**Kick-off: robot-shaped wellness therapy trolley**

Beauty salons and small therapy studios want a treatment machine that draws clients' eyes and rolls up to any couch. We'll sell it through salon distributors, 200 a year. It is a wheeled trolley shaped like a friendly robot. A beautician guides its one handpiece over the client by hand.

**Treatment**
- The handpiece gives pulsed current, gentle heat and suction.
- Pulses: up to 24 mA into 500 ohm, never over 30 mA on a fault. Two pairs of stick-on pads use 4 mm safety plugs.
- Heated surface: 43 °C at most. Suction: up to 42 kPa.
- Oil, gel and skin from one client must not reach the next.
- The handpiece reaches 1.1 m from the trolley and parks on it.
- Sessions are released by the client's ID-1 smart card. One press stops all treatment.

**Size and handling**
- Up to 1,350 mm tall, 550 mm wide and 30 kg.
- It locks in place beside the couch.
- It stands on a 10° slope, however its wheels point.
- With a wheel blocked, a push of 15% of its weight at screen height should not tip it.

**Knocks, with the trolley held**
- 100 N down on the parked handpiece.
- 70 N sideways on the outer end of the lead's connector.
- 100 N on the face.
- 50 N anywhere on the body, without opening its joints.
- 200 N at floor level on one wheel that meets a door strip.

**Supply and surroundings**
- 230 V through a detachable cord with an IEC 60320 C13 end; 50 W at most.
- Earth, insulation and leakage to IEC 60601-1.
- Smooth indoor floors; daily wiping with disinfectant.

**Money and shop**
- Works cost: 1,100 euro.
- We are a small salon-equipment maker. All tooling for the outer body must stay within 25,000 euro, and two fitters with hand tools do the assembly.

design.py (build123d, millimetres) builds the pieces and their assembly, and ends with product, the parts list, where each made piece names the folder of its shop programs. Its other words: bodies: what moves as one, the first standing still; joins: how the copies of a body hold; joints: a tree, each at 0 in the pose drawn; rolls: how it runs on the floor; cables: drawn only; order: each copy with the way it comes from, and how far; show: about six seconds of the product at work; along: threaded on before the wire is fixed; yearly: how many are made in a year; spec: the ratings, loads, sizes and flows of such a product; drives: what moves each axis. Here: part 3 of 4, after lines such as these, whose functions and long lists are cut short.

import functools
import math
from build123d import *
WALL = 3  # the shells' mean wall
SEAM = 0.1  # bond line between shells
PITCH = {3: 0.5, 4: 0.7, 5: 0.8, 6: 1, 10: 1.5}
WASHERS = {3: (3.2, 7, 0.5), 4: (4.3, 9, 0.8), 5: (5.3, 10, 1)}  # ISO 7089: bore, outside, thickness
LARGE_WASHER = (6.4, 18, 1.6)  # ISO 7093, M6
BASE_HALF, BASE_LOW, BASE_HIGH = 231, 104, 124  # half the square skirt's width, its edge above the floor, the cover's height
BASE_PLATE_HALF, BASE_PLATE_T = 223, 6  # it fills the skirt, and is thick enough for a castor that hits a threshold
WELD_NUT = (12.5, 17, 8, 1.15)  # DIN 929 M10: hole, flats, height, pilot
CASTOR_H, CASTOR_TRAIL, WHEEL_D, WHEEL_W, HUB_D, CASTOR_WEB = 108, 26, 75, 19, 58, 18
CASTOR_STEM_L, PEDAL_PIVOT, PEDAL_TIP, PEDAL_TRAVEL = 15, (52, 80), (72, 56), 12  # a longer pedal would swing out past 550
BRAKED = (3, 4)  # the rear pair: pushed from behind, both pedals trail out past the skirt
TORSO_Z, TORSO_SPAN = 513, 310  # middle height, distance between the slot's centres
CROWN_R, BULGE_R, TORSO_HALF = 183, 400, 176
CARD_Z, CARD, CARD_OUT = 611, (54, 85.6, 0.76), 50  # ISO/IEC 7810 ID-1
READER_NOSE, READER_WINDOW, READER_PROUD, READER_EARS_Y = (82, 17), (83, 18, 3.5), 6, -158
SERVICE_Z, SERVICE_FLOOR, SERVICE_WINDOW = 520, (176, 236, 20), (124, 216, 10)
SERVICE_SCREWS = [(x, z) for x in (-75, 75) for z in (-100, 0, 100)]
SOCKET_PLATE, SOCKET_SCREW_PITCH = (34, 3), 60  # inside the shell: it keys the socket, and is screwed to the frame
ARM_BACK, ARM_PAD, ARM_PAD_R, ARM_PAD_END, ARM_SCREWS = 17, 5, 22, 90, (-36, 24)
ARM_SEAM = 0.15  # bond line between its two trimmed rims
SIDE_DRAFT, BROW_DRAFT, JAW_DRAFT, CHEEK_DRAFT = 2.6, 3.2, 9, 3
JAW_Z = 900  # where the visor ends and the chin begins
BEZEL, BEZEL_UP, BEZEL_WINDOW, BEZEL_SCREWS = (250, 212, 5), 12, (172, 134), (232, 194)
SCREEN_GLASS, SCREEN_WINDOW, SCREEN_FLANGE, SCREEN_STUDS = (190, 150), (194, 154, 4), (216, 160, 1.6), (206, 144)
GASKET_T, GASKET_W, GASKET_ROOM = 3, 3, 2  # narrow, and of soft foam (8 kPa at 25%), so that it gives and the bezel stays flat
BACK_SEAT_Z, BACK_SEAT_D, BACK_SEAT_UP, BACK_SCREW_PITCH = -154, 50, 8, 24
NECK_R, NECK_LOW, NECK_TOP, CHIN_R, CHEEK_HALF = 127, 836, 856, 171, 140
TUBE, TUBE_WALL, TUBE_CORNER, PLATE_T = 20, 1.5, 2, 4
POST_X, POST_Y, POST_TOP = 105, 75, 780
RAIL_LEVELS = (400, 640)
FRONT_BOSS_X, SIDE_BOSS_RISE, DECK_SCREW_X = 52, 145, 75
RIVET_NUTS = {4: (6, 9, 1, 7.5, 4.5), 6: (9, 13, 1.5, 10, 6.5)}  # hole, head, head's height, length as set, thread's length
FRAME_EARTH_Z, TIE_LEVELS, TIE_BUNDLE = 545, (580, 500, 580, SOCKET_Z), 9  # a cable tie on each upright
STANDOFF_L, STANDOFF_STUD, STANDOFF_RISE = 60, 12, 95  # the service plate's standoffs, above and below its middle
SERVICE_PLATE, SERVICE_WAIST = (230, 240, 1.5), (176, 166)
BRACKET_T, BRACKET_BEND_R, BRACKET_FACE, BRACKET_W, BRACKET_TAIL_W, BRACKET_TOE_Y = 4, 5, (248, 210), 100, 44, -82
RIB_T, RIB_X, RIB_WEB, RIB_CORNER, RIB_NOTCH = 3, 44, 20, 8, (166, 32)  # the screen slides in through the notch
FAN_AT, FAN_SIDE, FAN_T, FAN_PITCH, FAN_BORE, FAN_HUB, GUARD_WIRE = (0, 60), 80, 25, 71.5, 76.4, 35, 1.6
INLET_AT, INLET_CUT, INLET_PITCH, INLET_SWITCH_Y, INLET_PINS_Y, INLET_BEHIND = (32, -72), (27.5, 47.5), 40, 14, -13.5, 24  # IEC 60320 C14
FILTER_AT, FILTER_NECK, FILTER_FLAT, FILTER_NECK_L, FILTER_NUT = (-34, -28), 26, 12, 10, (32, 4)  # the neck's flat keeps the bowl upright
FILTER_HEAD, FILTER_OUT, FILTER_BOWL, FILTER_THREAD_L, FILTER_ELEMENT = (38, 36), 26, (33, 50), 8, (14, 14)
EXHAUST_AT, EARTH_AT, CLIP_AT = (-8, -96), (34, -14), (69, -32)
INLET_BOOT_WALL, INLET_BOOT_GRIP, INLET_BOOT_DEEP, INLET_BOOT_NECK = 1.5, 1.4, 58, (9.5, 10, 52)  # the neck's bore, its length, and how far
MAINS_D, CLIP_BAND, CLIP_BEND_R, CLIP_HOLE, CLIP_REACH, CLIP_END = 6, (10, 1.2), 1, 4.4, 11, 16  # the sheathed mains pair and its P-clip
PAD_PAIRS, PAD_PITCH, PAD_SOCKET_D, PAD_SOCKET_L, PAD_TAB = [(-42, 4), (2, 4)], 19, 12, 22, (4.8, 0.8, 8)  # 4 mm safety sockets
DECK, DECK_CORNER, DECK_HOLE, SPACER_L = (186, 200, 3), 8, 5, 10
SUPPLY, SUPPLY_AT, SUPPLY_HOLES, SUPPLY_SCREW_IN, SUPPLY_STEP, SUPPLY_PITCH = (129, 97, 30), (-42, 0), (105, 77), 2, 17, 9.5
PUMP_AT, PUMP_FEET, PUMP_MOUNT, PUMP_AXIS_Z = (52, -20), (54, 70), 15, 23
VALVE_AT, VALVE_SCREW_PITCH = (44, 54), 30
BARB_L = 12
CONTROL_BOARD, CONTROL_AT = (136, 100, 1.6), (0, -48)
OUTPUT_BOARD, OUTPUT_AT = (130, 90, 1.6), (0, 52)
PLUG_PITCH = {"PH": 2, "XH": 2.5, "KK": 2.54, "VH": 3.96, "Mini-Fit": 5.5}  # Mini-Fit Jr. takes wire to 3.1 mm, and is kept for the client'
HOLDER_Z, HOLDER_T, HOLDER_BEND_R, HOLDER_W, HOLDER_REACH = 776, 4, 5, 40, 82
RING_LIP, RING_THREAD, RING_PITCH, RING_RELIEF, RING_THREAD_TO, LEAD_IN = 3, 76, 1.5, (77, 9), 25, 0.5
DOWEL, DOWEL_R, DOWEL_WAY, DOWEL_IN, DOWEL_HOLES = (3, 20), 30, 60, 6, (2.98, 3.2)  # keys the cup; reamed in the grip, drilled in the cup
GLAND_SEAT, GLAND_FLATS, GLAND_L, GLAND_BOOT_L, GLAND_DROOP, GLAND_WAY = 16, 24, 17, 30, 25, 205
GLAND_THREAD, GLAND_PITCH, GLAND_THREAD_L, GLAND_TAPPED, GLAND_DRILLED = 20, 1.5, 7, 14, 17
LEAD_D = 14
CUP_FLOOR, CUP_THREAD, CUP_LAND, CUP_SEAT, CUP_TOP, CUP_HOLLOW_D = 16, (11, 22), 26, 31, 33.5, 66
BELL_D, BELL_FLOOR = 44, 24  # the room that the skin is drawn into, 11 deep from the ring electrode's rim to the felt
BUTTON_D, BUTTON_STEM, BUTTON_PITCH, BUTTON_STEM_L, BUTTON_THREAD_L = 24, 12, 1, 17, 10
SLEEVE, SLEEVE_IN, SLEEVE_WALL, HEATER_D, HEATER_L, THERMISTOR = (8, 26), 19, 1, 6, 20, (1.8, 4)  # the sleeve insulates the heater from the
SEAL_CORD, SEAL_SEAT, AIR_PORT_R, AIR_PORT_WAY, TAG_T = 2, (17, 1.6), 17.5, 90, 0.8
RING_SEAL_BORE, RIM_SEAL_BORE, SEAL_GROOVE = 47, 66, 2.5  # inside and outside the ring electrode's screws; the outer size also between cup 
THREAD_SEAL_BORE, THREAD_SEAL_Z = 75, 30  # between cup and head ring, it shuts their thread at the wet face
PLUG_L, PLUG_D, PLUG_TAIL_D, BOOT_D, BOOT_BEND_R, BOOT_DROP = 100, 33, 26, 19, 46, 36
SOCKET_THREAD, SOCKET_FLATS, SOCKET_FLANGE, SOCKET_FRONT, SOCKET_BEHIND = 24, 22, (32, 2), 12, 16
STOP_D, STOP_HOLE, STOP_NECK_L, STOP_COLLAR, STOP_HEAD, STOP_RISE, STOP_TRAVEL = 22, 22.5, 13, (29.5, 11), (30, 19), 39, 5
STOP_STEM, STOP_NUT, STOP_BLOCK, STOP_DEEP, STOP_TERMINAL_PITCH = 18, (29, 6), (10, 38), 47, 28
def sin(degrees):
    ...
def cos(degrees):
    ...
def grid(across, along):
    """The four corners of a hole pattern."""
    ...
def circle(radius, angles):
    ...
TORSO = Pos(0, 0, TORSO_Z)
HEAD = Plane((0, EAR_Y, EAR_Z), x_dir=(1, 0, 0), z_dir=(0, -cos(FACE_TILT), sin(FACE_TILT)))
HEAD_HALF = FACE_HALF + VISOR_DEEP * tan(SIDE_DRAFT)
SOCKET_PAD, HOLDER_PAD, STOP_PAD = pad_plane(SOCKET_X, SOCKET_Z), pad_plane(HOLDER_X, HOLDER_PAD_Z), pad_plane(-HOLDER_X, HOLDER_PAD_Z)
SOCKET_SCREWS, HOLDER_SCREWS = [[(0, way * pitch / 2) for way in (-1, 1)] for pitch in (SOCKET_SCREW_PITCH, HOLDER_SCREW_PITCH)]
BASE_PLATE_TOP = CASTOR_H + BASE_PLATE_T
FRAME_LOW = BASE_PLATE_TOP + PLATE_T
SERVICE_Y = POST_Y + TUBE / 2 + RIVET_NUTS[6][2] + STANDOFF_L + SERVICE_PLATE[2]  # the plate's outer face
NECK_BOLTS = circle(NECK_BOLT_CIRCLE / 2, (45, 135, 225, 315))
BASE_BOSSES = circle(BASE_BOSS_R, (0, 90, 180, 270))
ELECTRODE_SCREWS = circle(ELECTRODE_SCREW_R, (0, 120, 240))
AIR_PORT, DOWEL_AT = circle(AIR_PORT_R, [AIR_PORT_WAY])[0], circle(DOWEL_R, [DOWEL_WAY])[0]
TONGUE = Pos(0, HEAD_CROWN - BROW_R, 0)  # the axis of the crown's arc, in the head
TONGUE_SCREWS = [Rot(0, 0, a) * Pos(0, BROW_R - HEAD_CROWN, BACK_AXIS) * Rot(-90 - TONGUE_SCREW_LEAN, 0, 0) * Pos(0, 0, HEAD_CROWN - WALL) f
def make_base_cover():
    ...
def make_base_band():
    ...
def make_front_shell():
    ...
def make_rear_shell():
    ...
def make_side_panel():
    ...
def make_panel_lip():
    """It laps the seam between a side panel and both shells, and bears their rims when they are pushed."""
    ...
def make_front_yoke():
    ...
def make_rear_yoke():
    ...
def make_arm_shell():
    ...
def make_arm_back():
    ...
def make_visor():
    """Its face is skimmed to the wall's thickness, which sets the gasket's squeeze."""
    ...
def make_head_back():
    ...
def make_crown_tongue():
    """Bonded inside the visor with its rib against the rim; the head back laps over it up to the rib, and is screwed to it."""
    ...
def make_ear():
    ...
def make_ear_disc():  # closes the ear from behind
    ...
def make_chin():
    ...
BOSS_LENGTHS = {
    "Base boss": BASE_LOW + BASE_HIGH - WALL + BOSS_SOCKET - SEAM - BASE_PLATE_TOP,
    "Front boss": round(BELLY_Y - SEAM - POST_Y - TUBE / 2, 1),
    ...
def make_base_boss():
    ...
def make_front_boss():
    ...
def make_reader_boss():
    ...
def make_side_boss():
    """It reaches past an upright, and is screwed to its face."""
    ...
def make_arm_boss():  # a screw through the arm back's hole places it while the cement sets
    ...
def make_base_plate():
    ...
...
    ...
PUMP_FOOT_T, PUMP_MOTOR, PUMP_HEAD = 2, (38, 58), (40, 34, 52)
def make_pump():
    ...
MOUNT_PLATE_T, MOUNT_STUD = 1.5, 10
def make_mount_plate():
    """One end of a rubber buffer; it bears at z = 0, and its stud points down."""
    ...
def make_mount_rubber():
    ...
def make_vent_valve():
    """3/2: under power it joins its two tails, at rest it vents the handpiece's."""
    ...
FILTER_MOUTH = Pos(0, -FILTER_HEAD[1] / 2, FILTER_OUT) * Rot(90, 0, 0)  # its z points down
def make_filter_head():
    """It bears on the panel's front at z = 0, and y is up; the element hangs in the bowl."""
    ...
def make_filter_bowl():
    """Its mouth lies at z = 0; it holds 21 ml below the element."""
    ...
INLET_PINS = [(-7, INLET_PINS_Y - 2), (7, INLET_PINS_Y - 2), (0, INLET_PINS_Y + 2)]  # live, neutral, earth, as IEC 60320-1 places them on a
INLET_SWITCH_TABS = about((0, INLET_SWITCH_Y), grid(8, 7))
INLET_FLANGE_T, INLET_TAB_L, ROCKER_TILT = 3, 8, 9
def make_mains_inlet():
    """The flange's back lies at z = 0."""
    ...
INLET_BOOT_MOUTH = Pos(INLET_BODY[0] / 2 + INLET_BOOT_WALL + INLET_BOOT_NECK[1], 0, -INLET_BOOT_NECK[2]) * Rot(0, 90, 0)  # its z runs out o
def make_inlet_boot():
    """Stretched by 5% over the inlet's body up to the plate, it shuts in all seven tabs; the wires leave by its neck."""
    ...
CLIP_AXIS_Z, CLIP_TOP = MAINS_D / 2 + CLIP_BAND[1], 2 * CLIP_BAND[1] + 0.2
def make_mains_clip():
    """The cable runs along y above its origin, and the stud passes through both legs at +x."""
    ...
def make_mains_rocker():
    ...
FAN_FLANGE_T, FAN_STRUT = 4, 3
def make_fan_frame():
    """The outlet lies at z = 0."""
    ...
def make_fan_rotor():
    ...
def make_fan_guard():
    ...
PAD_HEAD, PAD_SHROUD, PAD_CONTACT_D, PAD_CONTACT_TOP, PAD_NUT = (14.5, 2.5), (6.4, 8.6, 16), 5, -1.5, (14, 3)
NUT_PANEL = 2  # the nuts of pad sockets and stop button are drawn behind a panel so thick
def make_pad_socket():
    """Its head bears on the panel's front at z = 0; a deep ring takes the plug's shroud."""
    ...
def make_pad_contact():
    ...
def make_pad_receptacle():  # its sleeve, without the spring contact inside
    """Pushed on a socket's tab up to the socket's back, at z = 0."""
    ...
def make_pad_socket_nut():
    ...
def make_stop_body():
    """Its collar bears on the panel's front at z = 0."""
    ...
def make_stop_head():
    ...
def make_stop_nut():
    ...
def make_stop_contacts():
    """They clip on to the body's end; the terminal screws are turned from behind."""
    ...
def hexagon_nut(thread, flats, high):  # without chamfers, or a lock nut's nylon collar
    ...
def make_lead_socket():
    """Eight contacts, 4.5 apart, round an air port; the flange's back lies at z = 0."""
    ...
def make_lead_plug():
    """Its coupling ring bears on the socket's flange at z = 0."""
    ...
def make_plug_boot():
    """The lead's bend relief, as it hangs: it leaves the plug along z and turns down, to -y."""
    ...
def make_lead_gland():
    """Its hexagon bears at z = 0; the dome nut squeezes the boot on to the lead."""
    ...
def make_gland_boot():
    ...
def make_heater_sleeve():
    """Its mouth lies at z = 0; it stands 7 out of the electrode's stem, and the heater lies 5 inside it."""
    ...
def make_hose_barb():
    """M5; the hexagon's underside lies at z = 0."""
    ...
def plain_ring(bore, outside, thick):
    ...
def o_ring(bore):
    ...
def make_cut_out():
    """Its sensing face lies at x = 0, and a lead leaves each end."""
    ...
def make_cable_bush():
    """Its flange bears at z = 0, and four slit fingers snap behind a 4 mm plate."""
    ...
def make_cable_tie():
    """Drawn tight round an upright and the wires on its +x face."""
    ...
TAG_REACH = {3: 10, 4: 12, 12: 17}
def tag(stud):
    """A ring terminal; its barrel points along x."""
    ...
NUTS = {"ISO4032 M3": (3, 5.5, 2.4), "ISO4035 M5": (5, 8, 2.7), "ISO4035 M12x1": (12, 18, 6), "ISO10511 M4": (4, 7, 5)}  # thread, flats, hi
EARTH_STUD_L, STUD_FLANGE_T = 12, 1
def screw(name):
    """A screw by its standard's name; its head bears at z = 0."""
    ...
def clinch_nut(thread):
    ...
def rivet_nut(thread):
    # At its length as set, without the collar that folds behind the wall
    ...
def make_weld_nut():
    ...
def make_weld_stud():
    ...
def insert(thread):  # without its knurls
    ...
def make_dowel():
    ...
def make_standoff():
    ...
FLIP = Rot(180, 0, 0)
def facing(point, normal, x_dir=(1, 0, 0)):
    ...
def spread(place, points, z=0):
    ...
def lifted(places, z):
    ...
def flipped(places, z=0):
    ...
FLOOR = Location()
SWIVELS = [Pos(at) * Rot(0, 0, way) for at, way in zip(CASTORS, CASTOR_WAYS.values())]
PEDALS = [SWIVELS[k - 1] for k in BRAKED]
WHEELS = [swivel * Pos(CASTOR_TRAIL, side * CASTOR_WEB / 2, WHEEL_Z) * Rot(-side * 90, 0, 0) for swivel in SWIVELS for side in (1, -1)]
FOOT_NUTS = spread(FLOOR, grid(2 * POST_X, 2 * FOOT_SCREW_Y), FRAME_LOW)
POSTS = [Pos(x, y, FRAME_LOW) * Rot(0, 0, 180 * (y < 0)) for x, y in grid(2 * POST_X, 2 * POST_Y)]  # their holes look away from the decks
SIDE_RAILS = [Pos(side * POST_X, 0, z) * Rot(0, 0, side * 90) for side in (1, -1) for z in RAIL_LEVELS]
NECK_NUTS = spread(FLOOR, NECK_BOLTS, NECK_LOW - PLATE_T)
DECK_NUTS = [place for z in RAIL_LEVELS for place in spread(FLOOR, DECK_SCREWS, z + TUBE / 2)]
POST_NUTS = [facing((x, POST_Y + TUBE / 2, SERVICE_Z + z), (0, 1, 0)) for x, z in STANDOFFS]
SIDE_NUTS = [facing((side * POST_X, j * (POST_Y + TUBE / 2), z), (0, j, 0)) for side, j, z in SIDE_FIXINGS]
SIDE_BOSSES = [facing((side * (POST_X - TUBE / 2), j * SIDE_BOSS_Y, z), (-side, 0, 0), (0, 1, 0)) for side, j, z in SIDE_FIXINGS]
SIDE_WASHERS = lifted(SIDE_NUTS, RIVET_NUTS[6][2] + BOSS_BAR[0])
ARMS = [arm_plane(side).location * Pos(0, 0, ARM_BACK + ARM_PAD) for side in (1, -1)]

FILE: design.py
EAR_DISCS = [HEAD.location * Pos(side * (HEAD_HALF + SEAM), 0, 0) * Rot(0, side * (90 - SIDE_DRAFT), 0) for side in (1, -1)]
READER = facing((0, READER_EARS_Y, CARD_Z), (0, -1, 0))
BOSSES = {  # those with an insert; each looks toward its screw
    "Base boss": flipped(spread(FLOOR, BASE_BOSSES, BASE_PLATE_TOP)),
    "Front boss": [facing((side * FRONT_BOSS_X, -POST_Y - TUBE / 2, z), (0, 1, 0), (side, 0, 0)) for z in RAIL_LEVELS for side in (1, -1)],
    "Reader boss": [facing((side * FRONT_BOSS_X, READER_EARS_Y, CARD_Z), (0, 1, 0), (side, 0, 0)) for side in (1, -1)],
    "Arm boss": [arm * Pos(along, 0, WALL + SEAM - ARM_BACK - ARM_PAD) * FLIP for arm in ARMS for along in ARM_SCREWS],
}
ARM_WASHERS, FRONT_WASHERS = lifted(BOSSES["Arm boss"], 2 * WALL + SEAM), lifted(BOSSES["Front boss"], TUBE)

LOWER_DECK, UPPER_DECK = [Pos(0, 0, z + TUBE / 2 + RIVET_NUTS[4][2]) for z in RAIL_LEVELS]
POWER = LOWER_DECK * Pos(*SUPPLY_AT, DECK[2]) * Rot(0, 0, 90)
SUPPLY_WASHERS = flipped(spread(LOWER_DECK, SUPPLY_SCREWS))
PUMP_MOUNTS = spread(LOWER_DECK, PUMP_SCREWS, DECK[2])
PUMP = LOWER_DECK * Pos(*PUMP_AT, DECK[2] + PUMP_MOUNT)
VALVE = LOWER_DECK * Pos(*VALVE_AT, DECK[2])
SPACERS = spread(UPPER_DECK, BOARD_SCREWS, DECK[2])
CONTROL, OUTPUT = [UPPER_DECK * Pos(*at, DECK[2] + SPACER_L) for at in (CONTROL_AT, OUTPUT_AT)]

SERVICE = facing((0, SERVICE_Y, SERVICE_Z), (0, 1, 0), (-1, 0, 0))
SERVICE_T = SERVICE_PLATE[2]
FAN = SERVICE * Pos(*FAN_AT, -SERVICE_T) * FLIP
INLET = SERVICE * Pos(*INLET_AT)
ROCKER = INLET * Pos(0, INLET_SWITCH_Y, INLET_FLANGE_T - 1)
FILTER = SERVICE * Pos(*FILTER_AT)
EXHAUST = SERVICE * Pos(*EXHAUST_AT, -SERVICE_T) * FLIP
PAD_OUTLETS = spread(SERVICE, PAD_SOCKETS)
EARTH = SERVICE * Pos(*EARTH_AT) * FLIP
CLIP_STUD = SERVICE * Pos(*CLIP_AT) * Rot(0, 180, 0)
CLIP = CLIP_STUD * Pos(-CLIP_REACH, 0, SERVICE_T)
FRAME_EARTH = facing((TUBE / 2 - POST_X, POST_Y, FRAME_EARTH_Z), (1, 0, 0), (0, 0, 1))
EARTH_STACKS = [(EARTH * Pos(0, 0, SERVICE_T), 3), (FRAME_EARTH * Pos(0, 0, STUD_FLANGE_T), 1)]  # seat, and how many terminals lie on it
EARTH_TAGS = [seat * Pos(0, 0, WASHERS[4][2] + k * TAG_T) * Rot(0, 0, 120 * k) for seat, count in EARTH_STACKS for k in range(count)]
TIES = [Pos(x, y, z) * Rot(0, 0, 180 * (x < 0)) for (x, y), z in zip(grid(2 * POST_X, 2 * POST_Y), TIE_LEVELS)]
SHELL_HOLES = spread(SERVICE, SERVICE_SCREWS, WALL)
SHELL_WASHERS, HOOK_WASHERS = SHELL_HOLES[:1] + SHELL_HOLES[3:], lifted(SHELL_HOLES[1:3], HOLDER_T)  # two of the screws hold the lead's hook too
HOOK = Pos(SHELL_HOLES[1].position)

SCREEN = BRACKET_FRONT * Pos(0, 0, -BRACKET_T)
TAIL_HOLES = spread(BRACKET_TAIL, circle(BACK_SCREW_PITCH / 2, (0, 180)))
CROWN_HOLES = [HEAD.location * TONGUE * place for place in TONGUE_SCREWS]
HEAD_WASHERS = flipped(TAIL_HOLES, -WALL) + lifted(CROWN_HOLES, WALL)
STOP = STOP_PAD.location
HOLDER_HOLES, SOCKET_HOLES = spread(HOLDER_PAD.location, HOLDER_SCREWS), spread(SOCKET_PAD.location, SOCKET_SCREWS)
PANELS = [Rot(0, 0, turn) * Pos(TORSO_HALF + SEAM, 0, TORSO_Z) for turn in (0, 180)]
PLUG = SOCKET_PAD.location * Pos(0, 0, SOCKET_FLANGE[1])
HANDPIECE = Pos((HOLDER * Pos(0, HOLDER_REACH, HOLDER_RISE)).position) * Rot(0, 0, GLAND_WAY)
LEAD_GLAND = HANDPIECE * GLAND
BUTTON_TAG = HANDPIECE * Pos(0, 0, CUP_FLOOR) * Rot(0, 0, 180) * FLIP
RING_TAG = HANDPIECE * Pos(*ELECTRODE_SCREWS[0], CUP_FLOOR) * Rot(0, 0, 215) * FLIP
HEATER_SLEEVE = HANDPIECE * Pos(0, 0, BELL_FLOOR - BUTTON_STEM_L + SLEEVE_IN - SLEEVE[1])
HEATER = HEATER_SLEEVE * Pos(0, 0, SLEEVE[1] - SLEEVE_WALL - HEATER_L)
LIMIT_SENSOR = HEATER * Pos((HEATER_D - THERMISTOR[0]) / 2, 0, -THERMISTOR[1] - SEAM / 2)
STEM_NUT = BUTTON_TAG * Pos(0, 0, TAG_T)
HEATER_CUT_OUT = STEM_NUT * Pos(-NUTS["ISO4035 M12x1"][1] / 2 - SEAM / 2, 0, SEAM)
CUP_BARB = HANDPIECE * Pos(*AIR_PORT, CUP_FLOOR) * FLIP

if __name__ == "__main__":
    washer = {size: plain_ring(*sizes) for size, sizes in WASHERS.items()}
    nut = {name: hexagon_nut(*sizes) for name, sizes in NUTS.items()}
    side_panel, panel_lip, arm_shell, arm_back, ear, ear_disc = make_side_panel(), make_panel_lip(), make_arm_shell(), make_arm_back(), make_ear(), make_ear_disc()
    assembly = Compound(children=[
        Pos(0, 0, CASTOR_H) * make_base_plate(),  # Base plate-1
        *[place * make_castor_stem() for place in SWIVELS],  # Castor stem
        *[place * make_castor_hood() for place in SWIVELS],  # Castor hood
        *[place * make_castor_pedal() for place in PEDALS],  # Castor pedal
        *[place * make_castor_wheel() for place in WHEELS],  # Castor wheel
        *[place * make_castor_tyre() for place in WHEELS],  # Castor tyre
        *[place * make_weld_nut() for place in lifted(SWIVELS, BASE_PLATE_TOP)],  # Castor nut
        Pos(0, 0, BASE_LOW) * make_base_cover(),  # Base cover-1
        Pos(0, 0, BASE_LOW) * Rot(0, 0, 45) * make_base_band(),  # Base band-1
        *[place * make_base_boss() for place in BOSSES["Base boss"]],  # Base boss
        *[place * screw("ISO7380 M5x16") for place in lifted(BOSSES["Base boss"], BASE_PLATE_T)],  # Base screw

        *[Pos(side * POST_X, 0, FRAME_LOW - PLATE_T) * make_foot_bar() for side in (-1, 1)],  # Foot bar
        *[place * make_upright() for place in POSTS],  # Upright
        *[Pos(0, -POST_Y, z) * make_front_rail() for z in RAIL_LEVELS],  # Front rail
        *[place * make_rail_sleeve() for place in BOSSES["Front boss"]],  # Rail sleeve
        *[Pos(0, POST_Y, z) * make_rear_rail() for z in RAIL_LEVELS],  # Rear rail
        *[place * make_side_rail() for place in SIDE_RAILS],  # Side rail
        Pos(0, 0, POST_TOP) * make_top_plate(),  # Top plate-1
        Pos(0, 0, POST_TOP + PLATE_T) * make_neck_tube(),  # Neck tube-1
        Pos(0, 0, NECK_LOW - PLATE_T) * make_neck_flange(),  # Neck flange-1
        bracket_place(HOLDER_SEAT) * make_holder_bracket(),  # Holder bracket-1
        *[place * clinch_nut(5) for place in flipped(HOLDER_HOLES, -WALL - PLATE_T)],  # Holder nut
        *[bracket_place(seat) * make_socket_bracket() for seat in SOCKET_SEATS],  # Socket bracket
        *[place * clinch_nut(5) for place in flipped(SOCKET_HOLES, -WALL - SOCKET_PLATE[1] - PLATE_T)],  # Bracket nut
        *[place * clinch_nut(6) for place in FOOT_NUTS],  # Foot nut
        *[place * clinch_nut(6) for place in flipped(NECK_NUTS)],  # Neck nut
        *[place * rivet_nut(4) for place in DECK_NUTS],  # Deck nut
        *[place * rivet_nut(6) for place in POST_NUTS],  # Upright nut
        *[place * rivet_nut(6) for place in SIDE_NUTS],  # Side nut
        *[place * screw("ISO7380 M6x16") for place in flipped(FOOT_NUTS, -PLATE_T - BASE_PLATE_T)],  # Frame screw
        *[place * make_cable_bush() for place in (Pos(0, 0, POST_TOP) * FLIP, Pos(0, 0, BRACKET_Z + BRACKET_T))],  # Cable bush
        FRAME_EARTH * make_weld_stud(),  # Frame earth stud-1
        *[place * make_cable_tie() for place in TIES],  # Cable tie

        LOWER_DECK * make_lower_deck(),  # Lower deck-1
        POWER * make_power_supply(),  # Power supply-1
        *[place * washer[3] for place in SUPPLY_WASHERS],  # Supply washer
        *[place * screw("ISO7045 M3x5") for place in lifted(SUPPLY_WASHERS, WASHERS[3][2])],  # Supply screw
        *[place * make_mount_plate() for place in PUMP_MOUNTS + flipped(PUMP_MOUNTS, PUMP_MOUNT)],  # Mount plate
        *[place * make_mount_rubber() for place in PUMP_MOUNTS],  # Mount rubber
        *[place * nut["ISO10511 M4"] for place in flipped(PUMP_MOUNTS, -DECK[2])],  # Mount nut
        PUMP * make_pump(),  # Vacuum pump-1
        *[place * nut["ISO10511 M4"] for place in lifted(PUMP_MOUNTS, PUMP_MOUNT + PUMP_FOOT_T)],  # Pump nut
        VALVE * make_vent_valve(),  # Vent valve-1
        *[place * screw("ISO7045 M3x8") for place in flipped(spread(LOWER_DECK, VALVE_SCREWS))],  # Valve screw
        UPPER_DECK * make_upper_deck(),  # Upper deck-1
        *[place * hexagon_nut(3, 5.5, SPACER_L) for place in SPACERS],  # Board spacer
        *[place * screw("ISO7045 M3x6") for place in flipped(SPACERS, -DECK[2])],  # Spacer screw
        CONTROL * make_control_board(),  # Control board-1
        OUTPUT * make_output_board(),  # Output board-1

        *[place * screw("ISO7045 M3x6") for place in lifted(SPACERS, SPACER_L + CONTROL_BOARD[2])],  # Board screw
        *[place * screw("ISO4762 M4x12") for place in lifted(DECK_NUTS, RIVET_NUTS[4][2] + DECK[2])],  # Deck screw

        *[place * make_standoff() for place in lifted(POST_NUTS, RIVET_NUTS[6][2])],  # Standoff
        SERVICE * make_service_plate(),  # Service plate-1
        *[place * screw("ISO7380 M6x12") for place in spread(SERVICE, STANDOFFS)],  # Service screw
        *[place * clinch_nut(4) for place in flipped(spread(SERVICE, SERVICE_SCREWS), -SERVICE_T)],  # Service nut
        FAN * make_fan_frame(),  # Fan frame-1
        FAN * make_fan_rotor(),  # Fan rotor-1
        SERVICE * Pos(*FAN_AT) * make_fan_guard(),  # Fan guard-1
        *[place * screw("ISO7045 M4x14") for place in spread(SERVICE, FAN_SCREWS, GUARD_WIRE)],  # Fan screw
        *[place * Rot(0, 0, 45 if x * y > 0 else -45) * Rot(0, 0, 30) * nut["ISO10511 M4"] for x, y in grid(FAN_PITCH, FAN_PITCH) for place in spread(FAN, [(x, y)], FAN_FLANGE_T)],  # Fan nut
        INLET * make_mains_inlet(),  # Mains inlet-1
        ROCKER * Rot(0, -ROCKER_TILT, 0) * make_mains_rocker(),  # Mains rocker-1
        *[place * screw("ISO10642 M3x8") for place in spread(SERVICE, INLET_SCREWS, INLET_FLANGE_T)],  # Inlet screw
        *[place * nut["ISO4032 M3"] for place in flipped(spread(SERVICE, INLET_SCREWS), -SERVICE_T)],  # Inlet nut
        INLET * make_inlet_boot(),  # Inlet boot-1
        CLIP_STUD * plain_ring(0, 4, EARTH_STUD_L),  # Clip stud-1
        CLIP * make_mains_clip(),  # Mains clip-1
        CLIP * Pos(CLIP_REACH, 0, CLIP_TOP) * washer[4],  # Clip washer-1
        CLIP * Pos(CLIP_REACH, 0, CLIP_TOP + WASHERS[4][2]) * nut["ISO10511 M4"],  # Clip nut-1
        EARTH * plain_ring(0, 4, EARTH_STUD_L),  # Earth stud-1
        *[seat * Pos(0, 0, z) * washer[4] for seat, count in EARTH_STACKS for z in (0, WASHERS[4][2] + count * TAG_T)],  # Earth washer
        *[place * tag(4) for place in EARTH_TAGS],  # Earth terminal
        *[seat * Pos(0, 0, 2 * WASHERS[4][2] + count * TAG_T) * nut["ISO10511 M4"] for seat, count in EARTH_STACKS],  # Earth nut
        FILTER * make_filter_head(),  # Filter head-1
        FILTER * Pos(0, 0, -SERVICE_T) * FLIP * hexagon_nut(FILTER_NECK, *FILTER_NUT),  # Filter nut-1
        FILTER * FILTER_MOUTH * make_filter_bowl(),  # Filter bowl-1
        EXHAUST * make_hose_barb(),  # Exhaust barb-1
        SERVICE * Pos(*EXHAUST_AT) * nut["ISO4035 M5"],  # Exhaust nut-1
        *[place * make_pad_socket() for place in PAD_OUTLETS],  # Pad socket
        *[place * make_pad_contact() for place in PAD_OUTLETS],  # Pad contact
        *[place * make_pad_socket_nut() for place in lifted(PAD_OUTLETS, NUT_PANEL - SERVICE_T)],  # Pad socket nut
        *[place * make_pad_receptacle() for place in lifted(PAD_OUTLETS, -PAD_SOCKET_L)],  # Pad receptacle

        TORSO * make_front_shell(),  # Front shell-1
        TORSO * make_front_yoke(),  # Front yoke-1
        *[place * make_front_boss() for place in BOSSES["Front boss"]],  # Front boss
        *[place * washer[5] for place in FRONT_WASHERS],  # Front washer
        *[place * screw("ISO4762 M5x30") for place in lifted(FRONT_WASHERS, WASHERS[5][2])],  # Front screw
        *[place * make_reader_boss() for place in BOSSES["Reader boss"]],  # Reader boss
        READER * make_card_reader(),  # Card reader-1
        *[place * screw("ISO7380 M5x12") for place in lifted(BOSSES["Reader boss"], READER_EARS_T)],  # Reader screw
        READER * Pos(0, 0, READER_FRONT + CARD_OUT) * make_card(),  # Card-1
        *[place * side_panel for place in PANELS],  # Side panel
        *[place * panel_lip for place in PANELS],  # Panel lip
        *[place * make_side_boss() for place in SIDE_BOSSES],  # Side boss
        *[place * plain_ring(*LARGE_WASHER) for place in SIDE_WASHERS],  # Side washer
        *[place * screw("ISO4762 M6x30") for place in lifted(SIDE_WASHERS, LARGE_WASHER[2])],  # Side screw
        *[place * arm_back for place in flipped(ARMS)],  # Arm back
        *[place * arm_shell for place in lifted(ARMS, ARM_SEAM)],  # Arm shell
        *[place * make_arm_boss() for place in BOSSES["Arm boss"]],  # Arm boss
        *[place * washer[5] for place in ARM_WASHERS],  # Arm washer
        *[place * screw("ISO7380 M5x16") for place in lifted(ARM_WASHERS, WASHERS[5][2])],  # Arm screw
        *[place * insert(5) for places in BOSSES.values() for place in places],  # Insert
        TORSO * make_rear_shell(),  # Rear shell-1
        TORSO * Rot(0, 0, 180) * make_rear_yoke(),  # Rear yoke-1
        *[place * washer[4] for place in SHELL_WASHERS],  # Shell washer
        *[place * screw("ISO7380 M4x8") for place in lifted(SHELL_WASHERS, WASHERS[4][2])],  # Shell screw
        HOOK * make_lead_hook(),  # Lead hook-1
        *[place * washer[4] for place in HOOK_WASHERS],  # Hook washer
        *[place * screw("ISO7380 M4x12") for place in lifted(HOOK_WASHERS, WASHERS[4][2])],  # Hook screw
        SOCKET_PAD.location * make_lead_socket(),  # Lead socket-1
        SOCKET_PAD.location * Pos(0, 0, -WALL) * FLIP * make_socket_plate(),  # Socket plate-1
        SOCKET_PAD.location * Pos(0, 0, -WALL - SOCKET_PLATE[1]) * FLIP * hexagon_nut(SOCKET_THREAD, 30, 5),  # Lead socket nut-1
        *[place * washer[5] for place in SOCKET_HOLES],  # Socket washer
        *[place * screw("ISO7380 M5x16") for place in lifted(SOCKET_HOLES, WASHERS[5][2])],  # Socket screw
        PLUG * make_lead_plug(),  # Lead plug-1
        PLUG * Pos(0, 0, PLUG_L) * make_plug_boot(),  # Plug boot-1
        HOLDER * make_holder(),  # Holder-1
        *[place * washer[5] for place in lifted(HOLDER_HOLES, HOLDER_T)],  # Holder washer
        *[place * screw("ISO7380 M5x16") for place in lifted(HOLDER_HOLES, HOLDER_T + WASHERS[5][2])],  # Holder screw
        STOP * make_stop_body(),  # Stop button body-1
        STOP * make_stop_head(),  # Stop button head-1
        STOP * Pos(0, 0, NUT_PANEL - WALL) * make_stop_nut(),  # Stop button nut-1
        STOP * make_stop_contacts(),  # Stop button contacts-1

        Pos(0, 0, JAW_Z) * FLIP * make_chin(),  # Chin-1
        Pos(0, 0, BRACKET_Z) * make_head_bracket(),  # Head bracket-1
        *[facing((x, 0, BRACKET_Z), (1, 0, 0), (0, 1, 0)) * make_head_rib() for x in (-RIB_X, RIB_X)],  # Head rib
        *[place * screw("ISO4762 M6x16") for place in spread(FLOOR, NECK_BOLTS, BRACKET_Z + BRACKET_T)],  # Neck screw
        *[place * clinch_nut(5) for place in flipped(spread(SCREEN, grid(*BEZEL_SCREWS)))],  # Bezel nut
        *[place * clinch_nut(4) for place in lifted(TAIL_HOLES, BRACKET_T)],  # Tail nut
        *[place * plain_ring(0, 3, 10) for place in flipped(spread(BRACKET_FRONT, grid(*SCREEN_STUDS)))],  # Screen stud
        SCREEN * make_screen(),  # Screen-1
        SCREEN * make_screen_glass(),  # Screen glass-1
        *[place * nut["ISO4032 M3"] for place in flipped(spread(SCREEN, grid(*SCREEN_STUDS)), -SCREEN_FLANGE[2])],  # Screen nut
        HEAD.location * make_visor(),  # Visor-1
        HEAD.location * TONGUE * make_crown_tongue(),  # Crown tongue-1
        *[place * insert(4) for place in lifted(CROWN_HOLES, -2 * SEAM)],  # Tongue insert
        *[place * ear_disc for place in EAR_DISCS],  # Ear disc
        *[place * ear for place in lifted(EAR_DISCS, WALL + SEAM)],  # Ear
        FACE * Pos(0, 0, -GASKET_T) * make_screen_gasket(),  # Screen gasket-1
        FACE * make_bezel(),  # Bezel-1
        *[place * screw("ISO7380 M5x16") for place in spread(FACE, grid(*BEZEL_SCREWS), BEZEL[2])],  # Bezel screw
        HEAD.location * make_head_back(),  # Head back-1
        *[place * washer[4] for place in HEAD_WASHERS],  # Head washer
        *[place * screw("ISO7380 M4x12") for place in lifted(HEAD_WASHERS, WASHERS[4][2])],  # Head screw

        HANDPIECE * make_grip(),  # Grip-1
        HANDPIECE * Pos(*DOWEL_AT, GRIP_TOP - DOWEL_IN) * make_dowel(),  # Cup dowel-1
        LEAD_GLAND * make_lead_gland(),  # Lead gland-1
        LEAD_GLAND * make_gland_boot(),  # Gland boot-1
        HANDPIECE * make_head_ring(),  # Head ring-1
        HANDPIECE * make_cup(),  # Cup-1
        HANDPIECE * Pos(0, 0, CUP_SEAT) * make_ring_electrode(),  # Ring electrode-1
        RING_TAG * tag(3),  # Ring terminal-1
        *[place * washer[3] for place in flipped(spread(HANDPIECE, ELECTRODE_SCREWS[1:], CUP_FLOOR))],  # Electrode washer
        *[place * screw("ISO7045 M3x20") for place in [RING_TAG * Pos(0, 0, TAG_T), *flipped(spread(HANDPIECE, ELECTRODE_SCREWS[1:], CUP_FLOOR - WASHERS[3][2]))]],  # Electrode screw
        HANDPIECE * Pos(0, 0, BELL_FLOOR - SEAL_SEAT[1] / 2) * o_ring(BUTTON_STEM),  # Electrode seal-1
        HANDPIECE * Pos(0, 0, CUP_SEAT - SEAL_SEAT[1] / 2) * o_ring(RING_SEAL_BORE),  # Ring seal-1
        *[HANDPIECE * Pos(0, 0, face - SEAL_SEAT[1] / 2) * o_ring(RIM_SEAL_BORE) for face in (CUP_SEAT, GRIP_TOP)],  # Rim seal
        HANDPIECE * Pos(0, 0, THREAD_SEAL_Z) * o_ring(THREAD_SEAL_BORE),  # Thread seal-1
        HANDPIECE * Pos(0, 0, BELL_FLOOR) * make_cup_felt(),  # Cup felt-1
        HANDPIECE * Pos(0, 0, BELL_FLOOR) * make_heated_electrode(),  # Heated electrode-1
        HEATER_SLEEVE * make_heater_sleeve(),  # Heater sleeve-1
        HEATER * plain_ring(0, HEATER_D, HEATER_L),  # Heater-1
        LIMIT_SENSOR * plain_ring(0, *THERMISTOR),  # Limit thermistor-1
        BUTTON_TAG * tag(12),  # Stem terminal-1
        STEM_NUT * Rot(0, 0, 30) * nut["ISO4035 M12x1"],  # Stem nut-1
        HEATER_CUT_OUT * make_cut_out(),  # Thermal cut-out-1
        CUP_BARB * make_hose_barb(),  # Hose barb-1
    ])


# ---------------------------------------------------------------- The product

UP, DOWN, FRONT, BACK, LEFT, RIGHT = (0, 0, 1), (0, 0, -1), (0, -1, 0), (0, 1, 0), (1, 0, 0), (-1, 0, 0)
WHITE, GREY = "#e4e5e6 paint", "#48524d paint"
STEEL, FRAME_FINISH = "mild steel S235", "light grey paint"


def xyz(vector):
    return [round(c, 3) for c in Vector(vector)]


def point(place, at=(0, 0, 0)):
    return (place * Pos(*at)).position


def way(place, along=UP):
    return point(place, along) - place.position


def names(piece, last, first=1):
    return [f"{piece}-{k}" for k in range(first, last + 1)]


def thread(male, d, start, end, pitch=None, at=(0, 0)):
    return {"male": male, "d": d, "pitch": pitch or PITCH[d], "from": [*at, start], "to": [*at, end]}


def made(material, finish, *pieces, **words):
    return {piece: {"folder": piece.lower().replace(" ", "_"), "material": material, "finish": finish, **words} for piece in pieces}


def unit(name, material, finish, grams, *threads):
    return {"bought": name, "material": material, "finish": finish, "grams": grams, **({"threads": list(threads)} if threads else {})}


CASTOR = "twin-wheel castor 75, M10 x 15, 75 kg, two of them with a brake on wheels and swivel, pedal within 75 of the stem"
MOUNT_NAME = "rubber buffer mount 15 x 15 M4, two studs 10 mm"
FAN_NAME = "axial fan 80 x 80 x 25, 12 V 2 W, 64 m3/h"
INLET_NAME = "IEC appliance inlet with switch and fuse, C14, 10 A, screwed"
SCREEN_NAME = "serial touch screen display module 8.4 inch, 800 x 600, 12 V 6 W"
FILTER_NAME = "panel vacuum filter with liquid trap bowl 20 ml, hydrophobic membrane and gauge tail, for 6 x 4 tube"
PAD_SOCKET_NAME = "4 mm socket, safety type, hole 12.2 mm, 24 A, 1000 V"
SOCKET_NAME = "insulated medical panel socket M24 with two flats, 8 female contacts and air port, 250 V 3 A, 4 mm creepage"
PLUG_NAME = "insulated medical cable plug M24 with bend relief, 8 contacts and air port, 250 V 3 A, 4 mm creepage"
GLAND_NAME = "brass cable gland M20 x 1.5 with rubber bend relief, cable 10 to 14 mm"
STOP_NAME = "emergency stop button 22 mm, 30 mm head, twist release, 1 NC"
STANDARD_PARTS = {
    "ISO7380 M6x16": ["Frame screw"], "ISO7380 M6x12": ["Service screw"], "ISO4762 M6x16": ["Neck screw"], "ISO4762 M6x30": ["Side screw"],
    "ISO4762 M5x30": ["Front screw"], "ISO7380 M5x12": ["Reader screw"], "ISO7380 M5x16": ["Base screw", "Arm screw", "Holder screw", "Socket screw"],
    "ISO7380 M4x8": ["Shell screw"], "ISO7380 M4x12": ["Head screw", "Hook screw"], "ISO4762 M4x12": ["Deck screw"], "ISO7045 M4x14": ["Fan screw"], "ISO10642 M3x8": ["Inlet screw"],
    "ISO7045 M3x5": ["Supply screw"], "ISO7045 M3x6": ["Spacer screw", "Board screw"], "ISO7045 M3x8": ["Valve screw"], "ISO7045 M3x20": ["Electrode screw"],
    "ISO4032 M3": ["Inlet nut", "Screen nut"], "ISO10511 M4": ["Mount nut", "Pump nut", "Fan nut", "Earth nut", "Clip nut"], "ISO4035 M5": ["Exhaust nut"], "ISO4035 M12x1": ["Stem nut"],
    "ISO7089 M3": ["Supply washer", "Electrode washer"], "ISO7089 M4": ["Earth washer", "Shell washer", "Hook washer", "Head washer", "Clip washer"],
    "ISO7089 M5": ["Front washer", "Arm washer", "Holder washer", "Socket washer"],
    "CLINCH M4": ["Service nut", "Tail nut"], "CLINCH M5": ["Bezel nut", "Holder nut", "Bracket nut"], "CLINCH M6": ["Foot nut", "Neck nut"],
    "STUD M3x10": ["Screen stud"], "STUD M4x12": ["Earth stud", "Clip stud"], "INSERT M5x10": ["Insert"], "INSERT M4x6": ["Tongue insert"], "ISO2338 3x20": ["Cup dowel"],
    "ORING 12x2": ["Electrode seal"], "ORING 47x2": ["Ring seal"], "ORING 66x2": ["Rim seal"], "ORING 75x2": ["Thread seal"],  # 50 Shore A, and greased, so that a hand shuts the head ring on them
}

# Castor stems, the gland, the electrode screws and the stem nut go in with thread lock, the hose barb with thread sealant
PIECES = {
    **made("ABS", WHITE, "Base cover", "Front shell", "Rear shell", "Arm shell", "Arm back", "Chin", "Ear", "Ear disc"),
    **made("ABS", GREY, "Side panel", "Front yoke", "Rear yoke", "Visor", "Head back"),
    **made("ABS", "#101112 paint", "Base band"),
    **made("ABS", "white plastic", *BOSS_LENGTHS, "Crown tongue", "Panel lip"),
    **made(STEEL, FRAME_FINISH, "Base plate", "Foot bar", "Upright", "Front rail", "Rail sleeve", "Rear rail", "Side rail", "Top plate", "Neck tube", "Neck flange",
           "Holder bracket", "Socket bracket"),
    **made("steel DC01", FRAME_FINISH, "Service plate", "Socket plate"),
    **made("phenolic laminate", "#c9b23c plastic", "Lower deck", "Upper deck"),
    **made("FR4", "green plastic", "Control board", "Output board"),
    **made("acrylic", "#333b40 plastic", "Bezel"),
    **made("foam", "black", "Screen gasket"),
    **made("felt", "white", "Cup felt"),
    **made("aluminium 5052-H32", "aluminium", "Head bracket", "Head rib", "Holder", "Lead hook"),
    **made("aluminium 6061-T6", "aluminium", "Grip", threads=[{"male": False, "d": GLAND_THREAD, "pitch": GLAND_PITCH, "from": xyz(point(GLAND)), "to": xyz(point(GLAND, (0, 0, -GLAND_TAPPED)))}]),
    **made("ABS", "#c2c4c6 paint", "Head ring", threads=[thread(False, RING_THREAD, RING_RELIEF[1], RING_THREAD_TO, RING_PITCH)]),  # a silver lacquer that doesn't conduct
    **made("acetal (POM)", "light grey plastic", "Cup", threads=[thread(True, RING_THREAD, *CUP_THREAD, RING_PITCH)]),
    **made("stainless steel 304", "stainless steel 304", "Ring electrode"),
    **made("brass C360", "chrome", "Heated electrode"),
    **{piece: {"bought": name} for name, pieces in STANDARD_PARTS.items() for piece in pieces},
    "Bezel screw": {"bought": "ISO7380 M5x16", "finish": "stainless steel 304"},
    "Castor stem": unit(CASTOR, "zinc steel", "zinc steel", 43, thread(True, 10, CASTOR_H, CASTOR_H + CASTOR_STEM_L)),
    "Castor nut": unit("hexagon weld nut DIN 929 M10", STEEL, FRAME_FINISH, 12, thread(False, 10, -WELD_NUT[3], WELD_NUT[2])),
    "Castor hood": unit(CASTOR, "pa6", "#c4bda9 plastic", 85),
    "Castor pedal": unit(CASTOR, "pa6", "#e2ddc8 plastic", 10),
    "Castor wheel": unit(CASTOR, "pa6", "#c4bda9 plastic", 32),
    "Castor tyre": unit(CASTOR, "polyurethane", "#161614 plastic", 36),
    **{piece: unit(f"steel rivet nut M{d}, as set in a 1.5 wall", "zinc steel", "zinc steel", grams, thread(False, d, RIVET_NUTS[d][4] - RIVET_NUTS[d][3], -RIVET_NUTS[d][3]))
       for piece, d, grams in (("Deck nut", 4, 1.4), ("Upright nut", 6, 4.3), ("Side nut", 6, 4.3))},
    "Side washer": unit("large or penny washer ISO7093 M6, 18 x 1.6, zinc steel", "mild steel", "zinc steel", 2.8),
    "Standoff": unit("brass distance bolt M6 x 60, male and female", "brass", "brass", 44, thread(True, 6, 0, -STANDOFF_STUD), thread(False, 6, STANDOFF_L, STANDOFF_L - 12)),
    "Board spacer": unit("brass board spacer M3 x 10, tapped through", "brass", "brass", 1.8, thread(False, 3, 0, SPACER_L / 2), thread(False, 3, SPACER_L, SPACER_L / 2)),
    "Power supply": unit("enclosed medical power supply 12 V 100 W, 8.5 A, 129 x 97 x 30", "aluminium", "aluminium", 340, *[thread(False, 3, 0, SUPPLY_SCREW_IN, at=at) for at in grid(*SUPPLY_HOLES)]),
    "Vacuum pump": unit("diaphragm vacuum pump 12 V 12 W, 12 l/min, relief at 42 kPa, with suppressed motor", "zinc steel", "zinc steel", 290),
    "Mount plate": unit(MOUNT_NAME, "zinc steel", "zinc steel", 2.9, thread(True, 4, 0, -MOUNT_STUD)),
    "Mount rubber": {**unit(MOUNT_NAME, "rubber, 55 shore a", "black", 2.4), "flexible": True},
    "Cable bush": {**unit("nylon snap bush for a 20 mm hole, 17 bore, 4 mm panel", "pa66", "black plastic", 1.1), "flexible": True},
    "Cable tie": {**unit("cable tie 3.6 x 200, nylon, 180 N", "pa66", "white plastic", 0.6), "flexible": True},
    "Frame earth stud": unit("weld stud M4 x 12, ISO 13918 PT, steel 4.8, copper plated", STEEL, "copper", 1, thread(True, 4, 2, EARTH_STUD_L)),
    "Vent valve": unit("miniature solenoid valve 3/2 for vacuum, 12 V 2.5 W", "brass", "black plastic", 65, *[thread(False, 3, 0, 6, at=at) for at in circle(VALVE_SCREW_PITCH / 2, (0, 180))]),
    "Fan frame": unit(FAN_NAME, "pbt, glass-filled", "black plastic", 44),
    "Fan rotor": unit(FAN_NAME, "pbt, glass-filled", "dark grey plastic", 30),
    "Fan guard": unit("wire finger guard 80 x 80", "steel", "chrome", 16),
    "Mains inlet": unit(INLET_NAME, "pa6", "black plastic", 28),
    "Inlet boot": unit("insulating rubber boot for a switched C14 inlet, side entry, UL 94 V-0", "rubber EPDM", "black rubber", 25),
    "Mains clip": {**unit("nylon P-clip 6 mm, 10 wide, M4, black", "pa6", "black plastic", 0.65), "flexible": True},
    "Mains rocker": unit(INLET_NAME, "pc", "red plastic", 1.5),
    **{piece: unit(f"crimp ring terminal M{d}", "copper, tinned", "tin", grams) for piece, d, grams in (("Ring terminal", 3, 0.5), ("Earth terminal", 4, 0.6), ("Stem terminal", 12, 1.4))},
    "Filter head": unit(FILTER_NAME, "acetal (POM)", "white plastic", 48, thread(True, FILTER_NECK, 0, -FILTER_NECK_L, 1.5),
                        {"male": True, "d": FILTER_BOWL[0], "pitch": 1.5, "from": xyz(point(FILTER_MOUTH)), "to": xyz(point(FILTER_MOUTH, (0, 0, FILTER_THREAD_L)))}),
    "Filter nut": unit("panel nut M26 x 1.5", "pa6", "white plastic", 1.6, thread(False, FILTER_NECK, 0, FILTER_NUT[1], 1.5)),
    "Filter bowl": unit(FILTER_NAME, "pc", "clear", 19, thread(False, FILTER_BOWL[0], 0, FILTER_THREAD_L + 2, 1.5)),
    "Pad socket": unit(PAD_SOCKET_NAME, "pa6", "blue plastic", 2.3, thread(True, PAD_SOCKET_D, 0, -PAD_SOCKET_L, 1)),
    "Pad contact": unit(PAD_SOCKET_NAME, "brass, nickel plated", "nickel", 2),
    "Pad socket nut": unit(PAD_SOCKET_NAME, "brass, nickel plated", "nickel", 1.5, thread(False, PAD_SOCKET_D, -NUT_PANEL, -NUT_PANEL - PAD_NUT[1], 1)),
    "Pad receptacle": unit("fully insulated crimp receptacle for a 4.8 x 0.8 tab", "pa66", "red plastic", 1.2),
    "Stop button body": unit(STOP_NAME, "pa6", "yellow plastic", 14, thread(True, STOP_D, -0.5, -STOP_NECK_L, 1.5)),
    "Stop button head": unit(STOP_NAME, "pa6", "red plastic", 9),
    "Stop button nut": unit(STOP_NAME, "pa6", "grey plastic", 4, thread(False, STOP_D, -NUT_PANEL, -NUT_PANEL - STOP_NUT[1], 1.5)),
    "Stop button contacts": unit(STOP_NAME, "pa6", "grey plastic", 17),
    "Lead gland": unit(GLAND_NAME, "brass, nickel plated", "nickel", 42, thread(True, GLAND_THREAD, 0, -GLAND_THREAD_L, GLAND_PITCH)),
    "Gland boot": unit(GLAND_NAME, "rubber EPDM", "black rubber", 5),
    "Lead socket": unit(SOCKET_NAME, "pa6", "white plastic", 24, thread(True, SOCKET_THREAD, -1, -SOCKET_BEHIND, 1.5), thread(True, SOCKET_THREAD, SOCKET_FLANGE[1], SOCKET_FLANGE[1] + SOCKET_FRONT, 1.5)),
    "Lead socket nut": unit("panel nut M24 x 1.5", "pa6", "white plastic", 2, thread(False, SOCKET_THREAD, 0, 5, 1.5)),
    "Lead plug": unit(PLUG_NAME, "pa6", "#ecebe6 plastic", 55, thread(False, SOCKET_THREAD, 0, SOCKET_FRONT, 1.5)),
    "Plug boot": unit(PLUG_NAME, "TPE", "black rubber", 16),
    "Card reader": unit("serial smart card reader for ID-1 cards, 5 V 0.3 W", "ABS", "#d6d7da plastic", 45),
    "Card": unit("smart card ISO/IEC 7810 ID-1", "PVC", "#d6d7da plastic", 5),
    "Screen": unit(SCREEN_NAME, "zinc steel", "zinc steel", 380),
    "Screen glass": unit(SCREEN_NAME, "glass", "#45403d plastic", 170),
    "Heater": unit("cartridge heater 6 x 20, 12 V 10 W, with thermistor", "stainless steel 304", "stainless steel 304", 3),
    "Heater sleeve": unit("alumina insulating sleeve 8 x 26, closed at one end, for a 6 mm heater, 4 kV", "alumina ceramic", "white plastic", 2.2),
    "Limit thermistor": unit("glass NTC thermistor 10 k, 1%, 1.8 x 4", "glass", "#c87533 plastic", 0.1),
    "Thermal cut-out": unit("bimetal thermal cut-out KSD9700, 45 C, opens when hot, 5 A, case insulated to 1500 V", "pbt", "white plastic", 1),
    **{piece: unit("brass hose tail M5 x 6 for 6 x 4 tube", "brass", "brass", 3.5, thread(True, 5, 0, -BARB_THREAD_L)) for piece in ("Hose barb", "Exhaust barb")},
}


def joined(how, copies, *bases):
    """Shares the copies out evenly among the bases."""
    return [[copy, bases[k * len(bases) // len(copies)], how] for k, copy in enumerate(copies)]


BOSS_COPIES = [copy for piece, places in BOSSES.items() for copy in names(piece, len(places))]
INSERT_IN = dict(zip(BOSS_COPIES, names("Insert", len(BOSS_COPIES))))
JOINS = [
    *joined("weld", names("Castor nut", 4), "Base plate-1"),
    ["Frame earth stud-1", "Upright-2", "weld"],  # a stud weld under its whole flange, masked in the coating
    *joined("weld", names("Upright", 4), *names("Foot bar", 2)),
    *joined("weld", names("Upright", 4), "Top plate-1"),
    *[[rail, f"Upright-{k}", "weld"] for rails, posts in ((names("Front rail", 2), (1, 3)), (names("Rear rail", 2), (2, 4)), (names("Side rail", 2), (3, 4)), (names("Side rail", 4, 3), (1, 2)))
      for rail in rails for k in posts],
    *joined("weld", names("Rail sleeve", 4), *names("Front rail", 2)),
    *joined("weld", ["Top plate-1", "Neck flange-1"], "Neck tube-1"),
    *joined("weld", ["Holder bracket-1", *names("Socket bracket", 2)], "Upright-4"),  # in the frame's jig, which places their nuts
    *joined("weld", names("Head rib", 2), "Head bracket-1"),  # TIG, in stitches
    ["Cup dowel-1", "Grip-1", "press"],
    # Clinch nuts and studs are pressed in, and the plate flows into an undercut that isn't drawn
    *joined("press", names("Foot nut", 4), *names("Foot bar", 2)),
    *joined("press", names("Neck nut", 4), "Neck flange-1"),
    *joined("press", [*names("Service nut", 6), "Earth stud-1", "Clip stud-1"], "Service plate-1"),
    *joined("press", [*names("Bezel nut", 4), *names("Tail nut", 2), *names("Screen stud", 4)], "Head bracket-1"),
    *joined("press", names("Holder nut", 2), "Holder bracket-1"),
    *joined("press", names("Bracket nut", 2), *names("Socket bracket", 2)),
    # Push fits
    ["Inlet boot-1", "Mains inlet-1", "press"],
    *joined("press", names("Pad receptacle", 4), *names("Pad contact", 4)),
    ["Cup felt-1", "Cup-1", "press"],
    # Rivet nuts are pulled up until a collar folds behind the tube's wall
    *joined("crimp", names("Deck nut", 8), *[f"{rail}-{k}" for k in (1, 2) for rail in 2 * ("Front rail", "Rear rail")]),
    *joined("crimp", names("Upright nut", 4), "Upright-2", "Upright-4"),
    *joined("crimp", names("Side nut", 8), "Upright-3", "Upright-4", "Upright-1", "Upright-2"),
    # Inserts are knurled, and melted in with a hot tip
    *[[copy, boss, "press"] for boss, copy in INSERT_IN.items()],
    *joined("press", names("Tongue insert", 3), "Crown tongue-1"),
    # ABS is bonded with a gap-filling solvent cement, on faces that the paint has spared
    *joined("glue", ["Base band-1", *names("Base boss", 4)], "Base cover-1"),
    *joined("glue", ["Front yoke-1", *names("Front boss", 4), *names("Reader boss", 2)], "Front shell-1"),
    *joined("glue", names("Side boss", 8), *names("Side panel", 2)),
    *joined("glue", names("Panel lip", 2), *names("Side panel", 2)),
    *joined("glue", names("Arm boss", 4), *names("Arm back", 2)),
    *joined("glue", names("Arm shell", 2), *names("Arm back", 2)),
    *joined("glue", names("Ear", 2), *names("Ear disc", 2)),
    *joined("glue", [*names("Ear disc", 2), "Crown tongue-1"], "Visor-1"),
    ["Rear yoke-1", "Rear shell-1", "glue"],
    ["Screen gasket-1", "Bezel-1", "glue"],  # by its own adhesive backing
    # Heat-conducting cement
    ["Heater sleeve-1", "Heated electrode-1", "glue"],
    *joined("glue", ["Heater-1", "Limit thermistor-1"], "Heater sleeve-1"),
    ["Thermal cut-out-1", "Stem nut-1", "glue"],
    *joined("snap", names("Cable bush", 2), "Top plate-1", "Head bracket-1"),
    *joined("tie", names("Cable tie", 4), *names("Upright", 4)),
]

HANDPIECE_COPIES = [*[f"{piece}-1" for piece in ("Grip", "Cup dowel", "Lead gland", "Gland boot", "Head ring", "Cup", "Ring electrode", "Ring terminal", "Electrode seal", "Ring seal",
                                                  "Heated electrode", "Heater sleeve", "Heater", "Limit thermistor", "Thermal cut-out", "Stem terminal", "Stem nut", "Hose barb",
                                                  "Thread seal", "Cup felt")],
                    *names("Rim seal", 2), *names("Electrode washer", 2), *names("Electrode screw", 3)]
BODIES = {
    "frame": ["Base plate-1"],
    **{f"castor {k}": [f"Castor hood-{k}"] for k in range(1, 5)},
    **{f"wheel {k}": [f"Castor wheel-{k}", f"Castor tyre-{k}"] for k in range(1, 9)},
    **{f"pedal {k}": [f"Castor pedal-{k}"] for k in (1, 2)},
    "handpiece": HANDPIECE_COPIES, "card": ["Card-1"], "rocker": ["Mains rocker-1"], "stop": ["Stop button head-1"], "fan": ["Fan rotor-1"],
}


def joint(name, kind, on, moves, place, axis=UP, **words):
    return {"name": name, "type": kind, "on": on, "moves": moves, "at": xyz(place.position), "axis": xyz(way(place, axis)), **words}


HANDPIECE_LIFT, HANDPIECE_SLANT, CARD_TRAVEL = 80, 30, 50  # the handpiece leaves upward and outward, through the holder's gap

HANDPIECE_WAY = way(HOLDER, (0, sin(HANDPIECE_SLANT), cos(HANDPIECE_SLANT)))
JOINTS = [
    *[joint(f"swivel {k}", "hinge", "frame", f"castor {k}", place * Pos(0, 0, SWIVEL_TOP)) for k, place in enumerate(SWIVELS, 1)],
    *[joint(f"wheel {k}", "hinge", f"castor {(k + 1) // 2}", f"wheel {k}", place) for k, place in enumerate(WHEELS, 1)],
    *[joint(f"brake {k}", "hinge", f"castor {n}", f"pedal {k}", place * Pos(PEDAL_PIVOT[0], 0, PEDAL_PIVOT[1]), BACK, range=[0, PEDAL_TRAVEL], holds_by=[f"Castor pedal-{k}", f"Castor hood-{n}"])
      for k, (n, place) in enumerate(zip(BRAKED, PEDALS), 1)],
    joint("handpiece", "slide", "frame", "handpiece", Pos(HANDPIECE.position), HANDPIECE_WAY, range=[0, HANDPIECE_LIFT], loose=True),  # once out, it goes wherever its lead reaches
    joint("card", "slide", "frame", "card", READER, range=[0, CARD_TRAVEL], comes_out=True),
    joint("mains switch", "hinge", "frame", "rocker", ROCKER, BACK, range=[0, 2 * ROCKER_TILT], holds_by=["Mains rocker-1", "Mains inlet-1"]),
    joint("stop button", "slide", "frame", "stop", STOP * Pos(0, 0, STOP_RISE), DOWN, range=[0, STOP_TRAVEL], holds_by=["Stop button head-1", "Stop button body-1"]),
    joint("fan", "hinge", "frame", "fan", FAN),
]


def end(place, at=(0, 0, 0), out=UP):
    """A terminal, and the way that a cable leaves it."""
    return point(place, at), way(place, out)


def cable(d, finish, start, via, stop, body="frame"):
    points = [start[0], *map(Vector, via), stop[0]]
    ways = [start[1], *[(b - p).normalized() + (p - a).normalized() for a, p, b in zip(points, points[1:], points[2:])], -stop[1]]
    return {"d": d, "finish": finish, "through": [[body, xyz(p), xyz(w.normalized())] for p, w in zip(points, ways)]}


def cores(d, colours, starts, via, stops, body="frame"):
    """Single wires that run side by side."""
    return [cable(d, f"{colour} plastic", start, [Vector(p) + Vector(1, 1, 1) * d * (k - (len(starts) - 1) / 2) for p in via], stop, body)
            for k, (colour, start, stop) in enumerate(zip(colours, starts, stops))]


def plug(board, at, count=1, family="XH"):
    """The pins of a board's plug, which stand in a row along y."""
    return [end(board, (at[0], at[1] + PLUG_PITCH[family] * ((count - 1) / 2 - k), CONTROL_BOARD[2])) for k in range(count)]


def between(first, second):
    """Where a sheathed pair splits to two pins."""
    return (first[0] + second[0]) / 2, first[1]


def inlet_tab(at):
    return end(INLET, (*at, -INLET_BEHIND - INLET_TAB_L), DOWN)


def barrel_of(place, stud):
    return end(place, (TAG_REACH[stud], 0, 1.65), LEFT)


def tip(place, at, out=UP):
    """The end of a tube's tail."""
    return end(place, tuple(Vector(at) + Vector(out) * BARB_L), out)


def in_handpiece(*points):
    return [point(HANDPIECE, at) for at in points]


def in_gland(count, first):
    return [end(LEAD_GLAND, (x, y, -GLAND_THREAD_L), DOWN) for x, y in circle(4.6, range(first, first + 25 * count, 25))]


def coil(radii, heights, first, turns):
    """Slack that is wound into the grip, so that the cup lifts off with its wires on."""
    count = round(6 * abs(turns))
    shares = [k / count for k in range(count + 1)]
    return in_handpiece(*[(*circle(radii[0] + (radii[1] - radii[0]) * t, [first + 360 * turns * t])[0], heights[0] + (heights[1] - heights[0]) * t) for t in shares])


def in_lead(core):
    """A core of the lead: it runs inside the sheath from the plug, and on to its terminal in the handpiece."""
    return {**core, "through": handpiece_lead()["through"][:-1] + core["through"]}


def handpiece_lead():
    """A sheath round eight cores and the air tube; the plug and the gland clamp it."""
    boot = PLUG * Pos(0, 0, PLUG_L)
    lead = cable(LEAD_D, "black rubber", end(boot, (0, -BOOT_BEND_R - BOOT_DROP, BOOT_BEND_R), FRONT), LEAD_LOOP, end(LEAD_GLAND, (0, 0, GLAND_L + GLAND_BOOT_L)))
    lead["through"][-1][0] = "handpiece"
    lead["through"].append(["handpiece", xyz(point(LEAD_GLAND, (0, 0, -GLAND_THREAD_L))), lead["through"][-1][2]])
    lead["through"][:0] = [["frame", xyz(point(boot, (0, BOOT_BEND_R * (cos(a) - 1), BOOT_BEND_R * sin(a)))), xyz(way(boot, (0, -sin(a), cos(a))))] for a in (0, 45, 90)]
    return lead


def mains_pair():
    """Switched live and neutral share one sheath: it starts inside the inlet's boot, is gripped by the P-clip and the tie, and ends 25 mm from the supply's screws."""
    mouth, inside = [end(INLET * INLET_BOOT_MOUTH, (0, -1.5, z)) for z in (0, -INLET_BOOT_NECK[1] - INLET_BOOT_WALL)]
    clip = [end(CLIP, (0, k * CLIP_BAND[0] / 2, CLIP_AXIS_Z), BACK) for k in (-1, 1)]
    split_at = between(*SUPPLY_ENDS[5:])[0] + Vector(0, 0, 25)
    sheath = cable(MAINS_D, "black plastic", mouth, MAINS_BEND, (clip[0][0], -clip[0][1]))
    sheath["through"] = [["frame", *map(xyz, inside)], *sheath["through"], *cable(MAINS_D, "", clip[1], MAINS_LOOP, (split_at, Vector(UP)))["through"]]
    pair = []
    for colour, tab, stop in zip(("brown", "blue"), INLET_SWITCH_TABS[1::2], SUPPLY_ENDS[:4:-1]):
        core = cable(2.4, f"{colour} plastic", inlet_tab(tab), [point(INLET, (tab[0], 10, 4 - INLET_BOOT_NECK[2]))], (inside[0], -inside[1]))
        pair.append({**core, "through": [*core["through"][:-1], *sheath["through"], ["frame", xyz(stop[0]), list(DOWN)]]})
    return [sheath, *pair]


def inlet_earth():
    """It leaves by the boot's neck beside the sheath, with slack enough to be the last wire that takes a pull."""
    neck = [point(INLET * INLET_BOOT_MOUTH, (0, 3, z)) for z in (-INLET_BOOT_NECK[1] - INLET_BOOT_WALL, -INLET_BOOT_NECK[1] / 2, 1)]
    return cable(2.6, "green plastic", inlet_tab(INLET_PINS[2]), [point(INLET, (1, -1, 4 - INLET_BOOT_NECK[2])), *neck, *EARTH_RISE], barrel_of(EARTH_TAGS[0], 4))
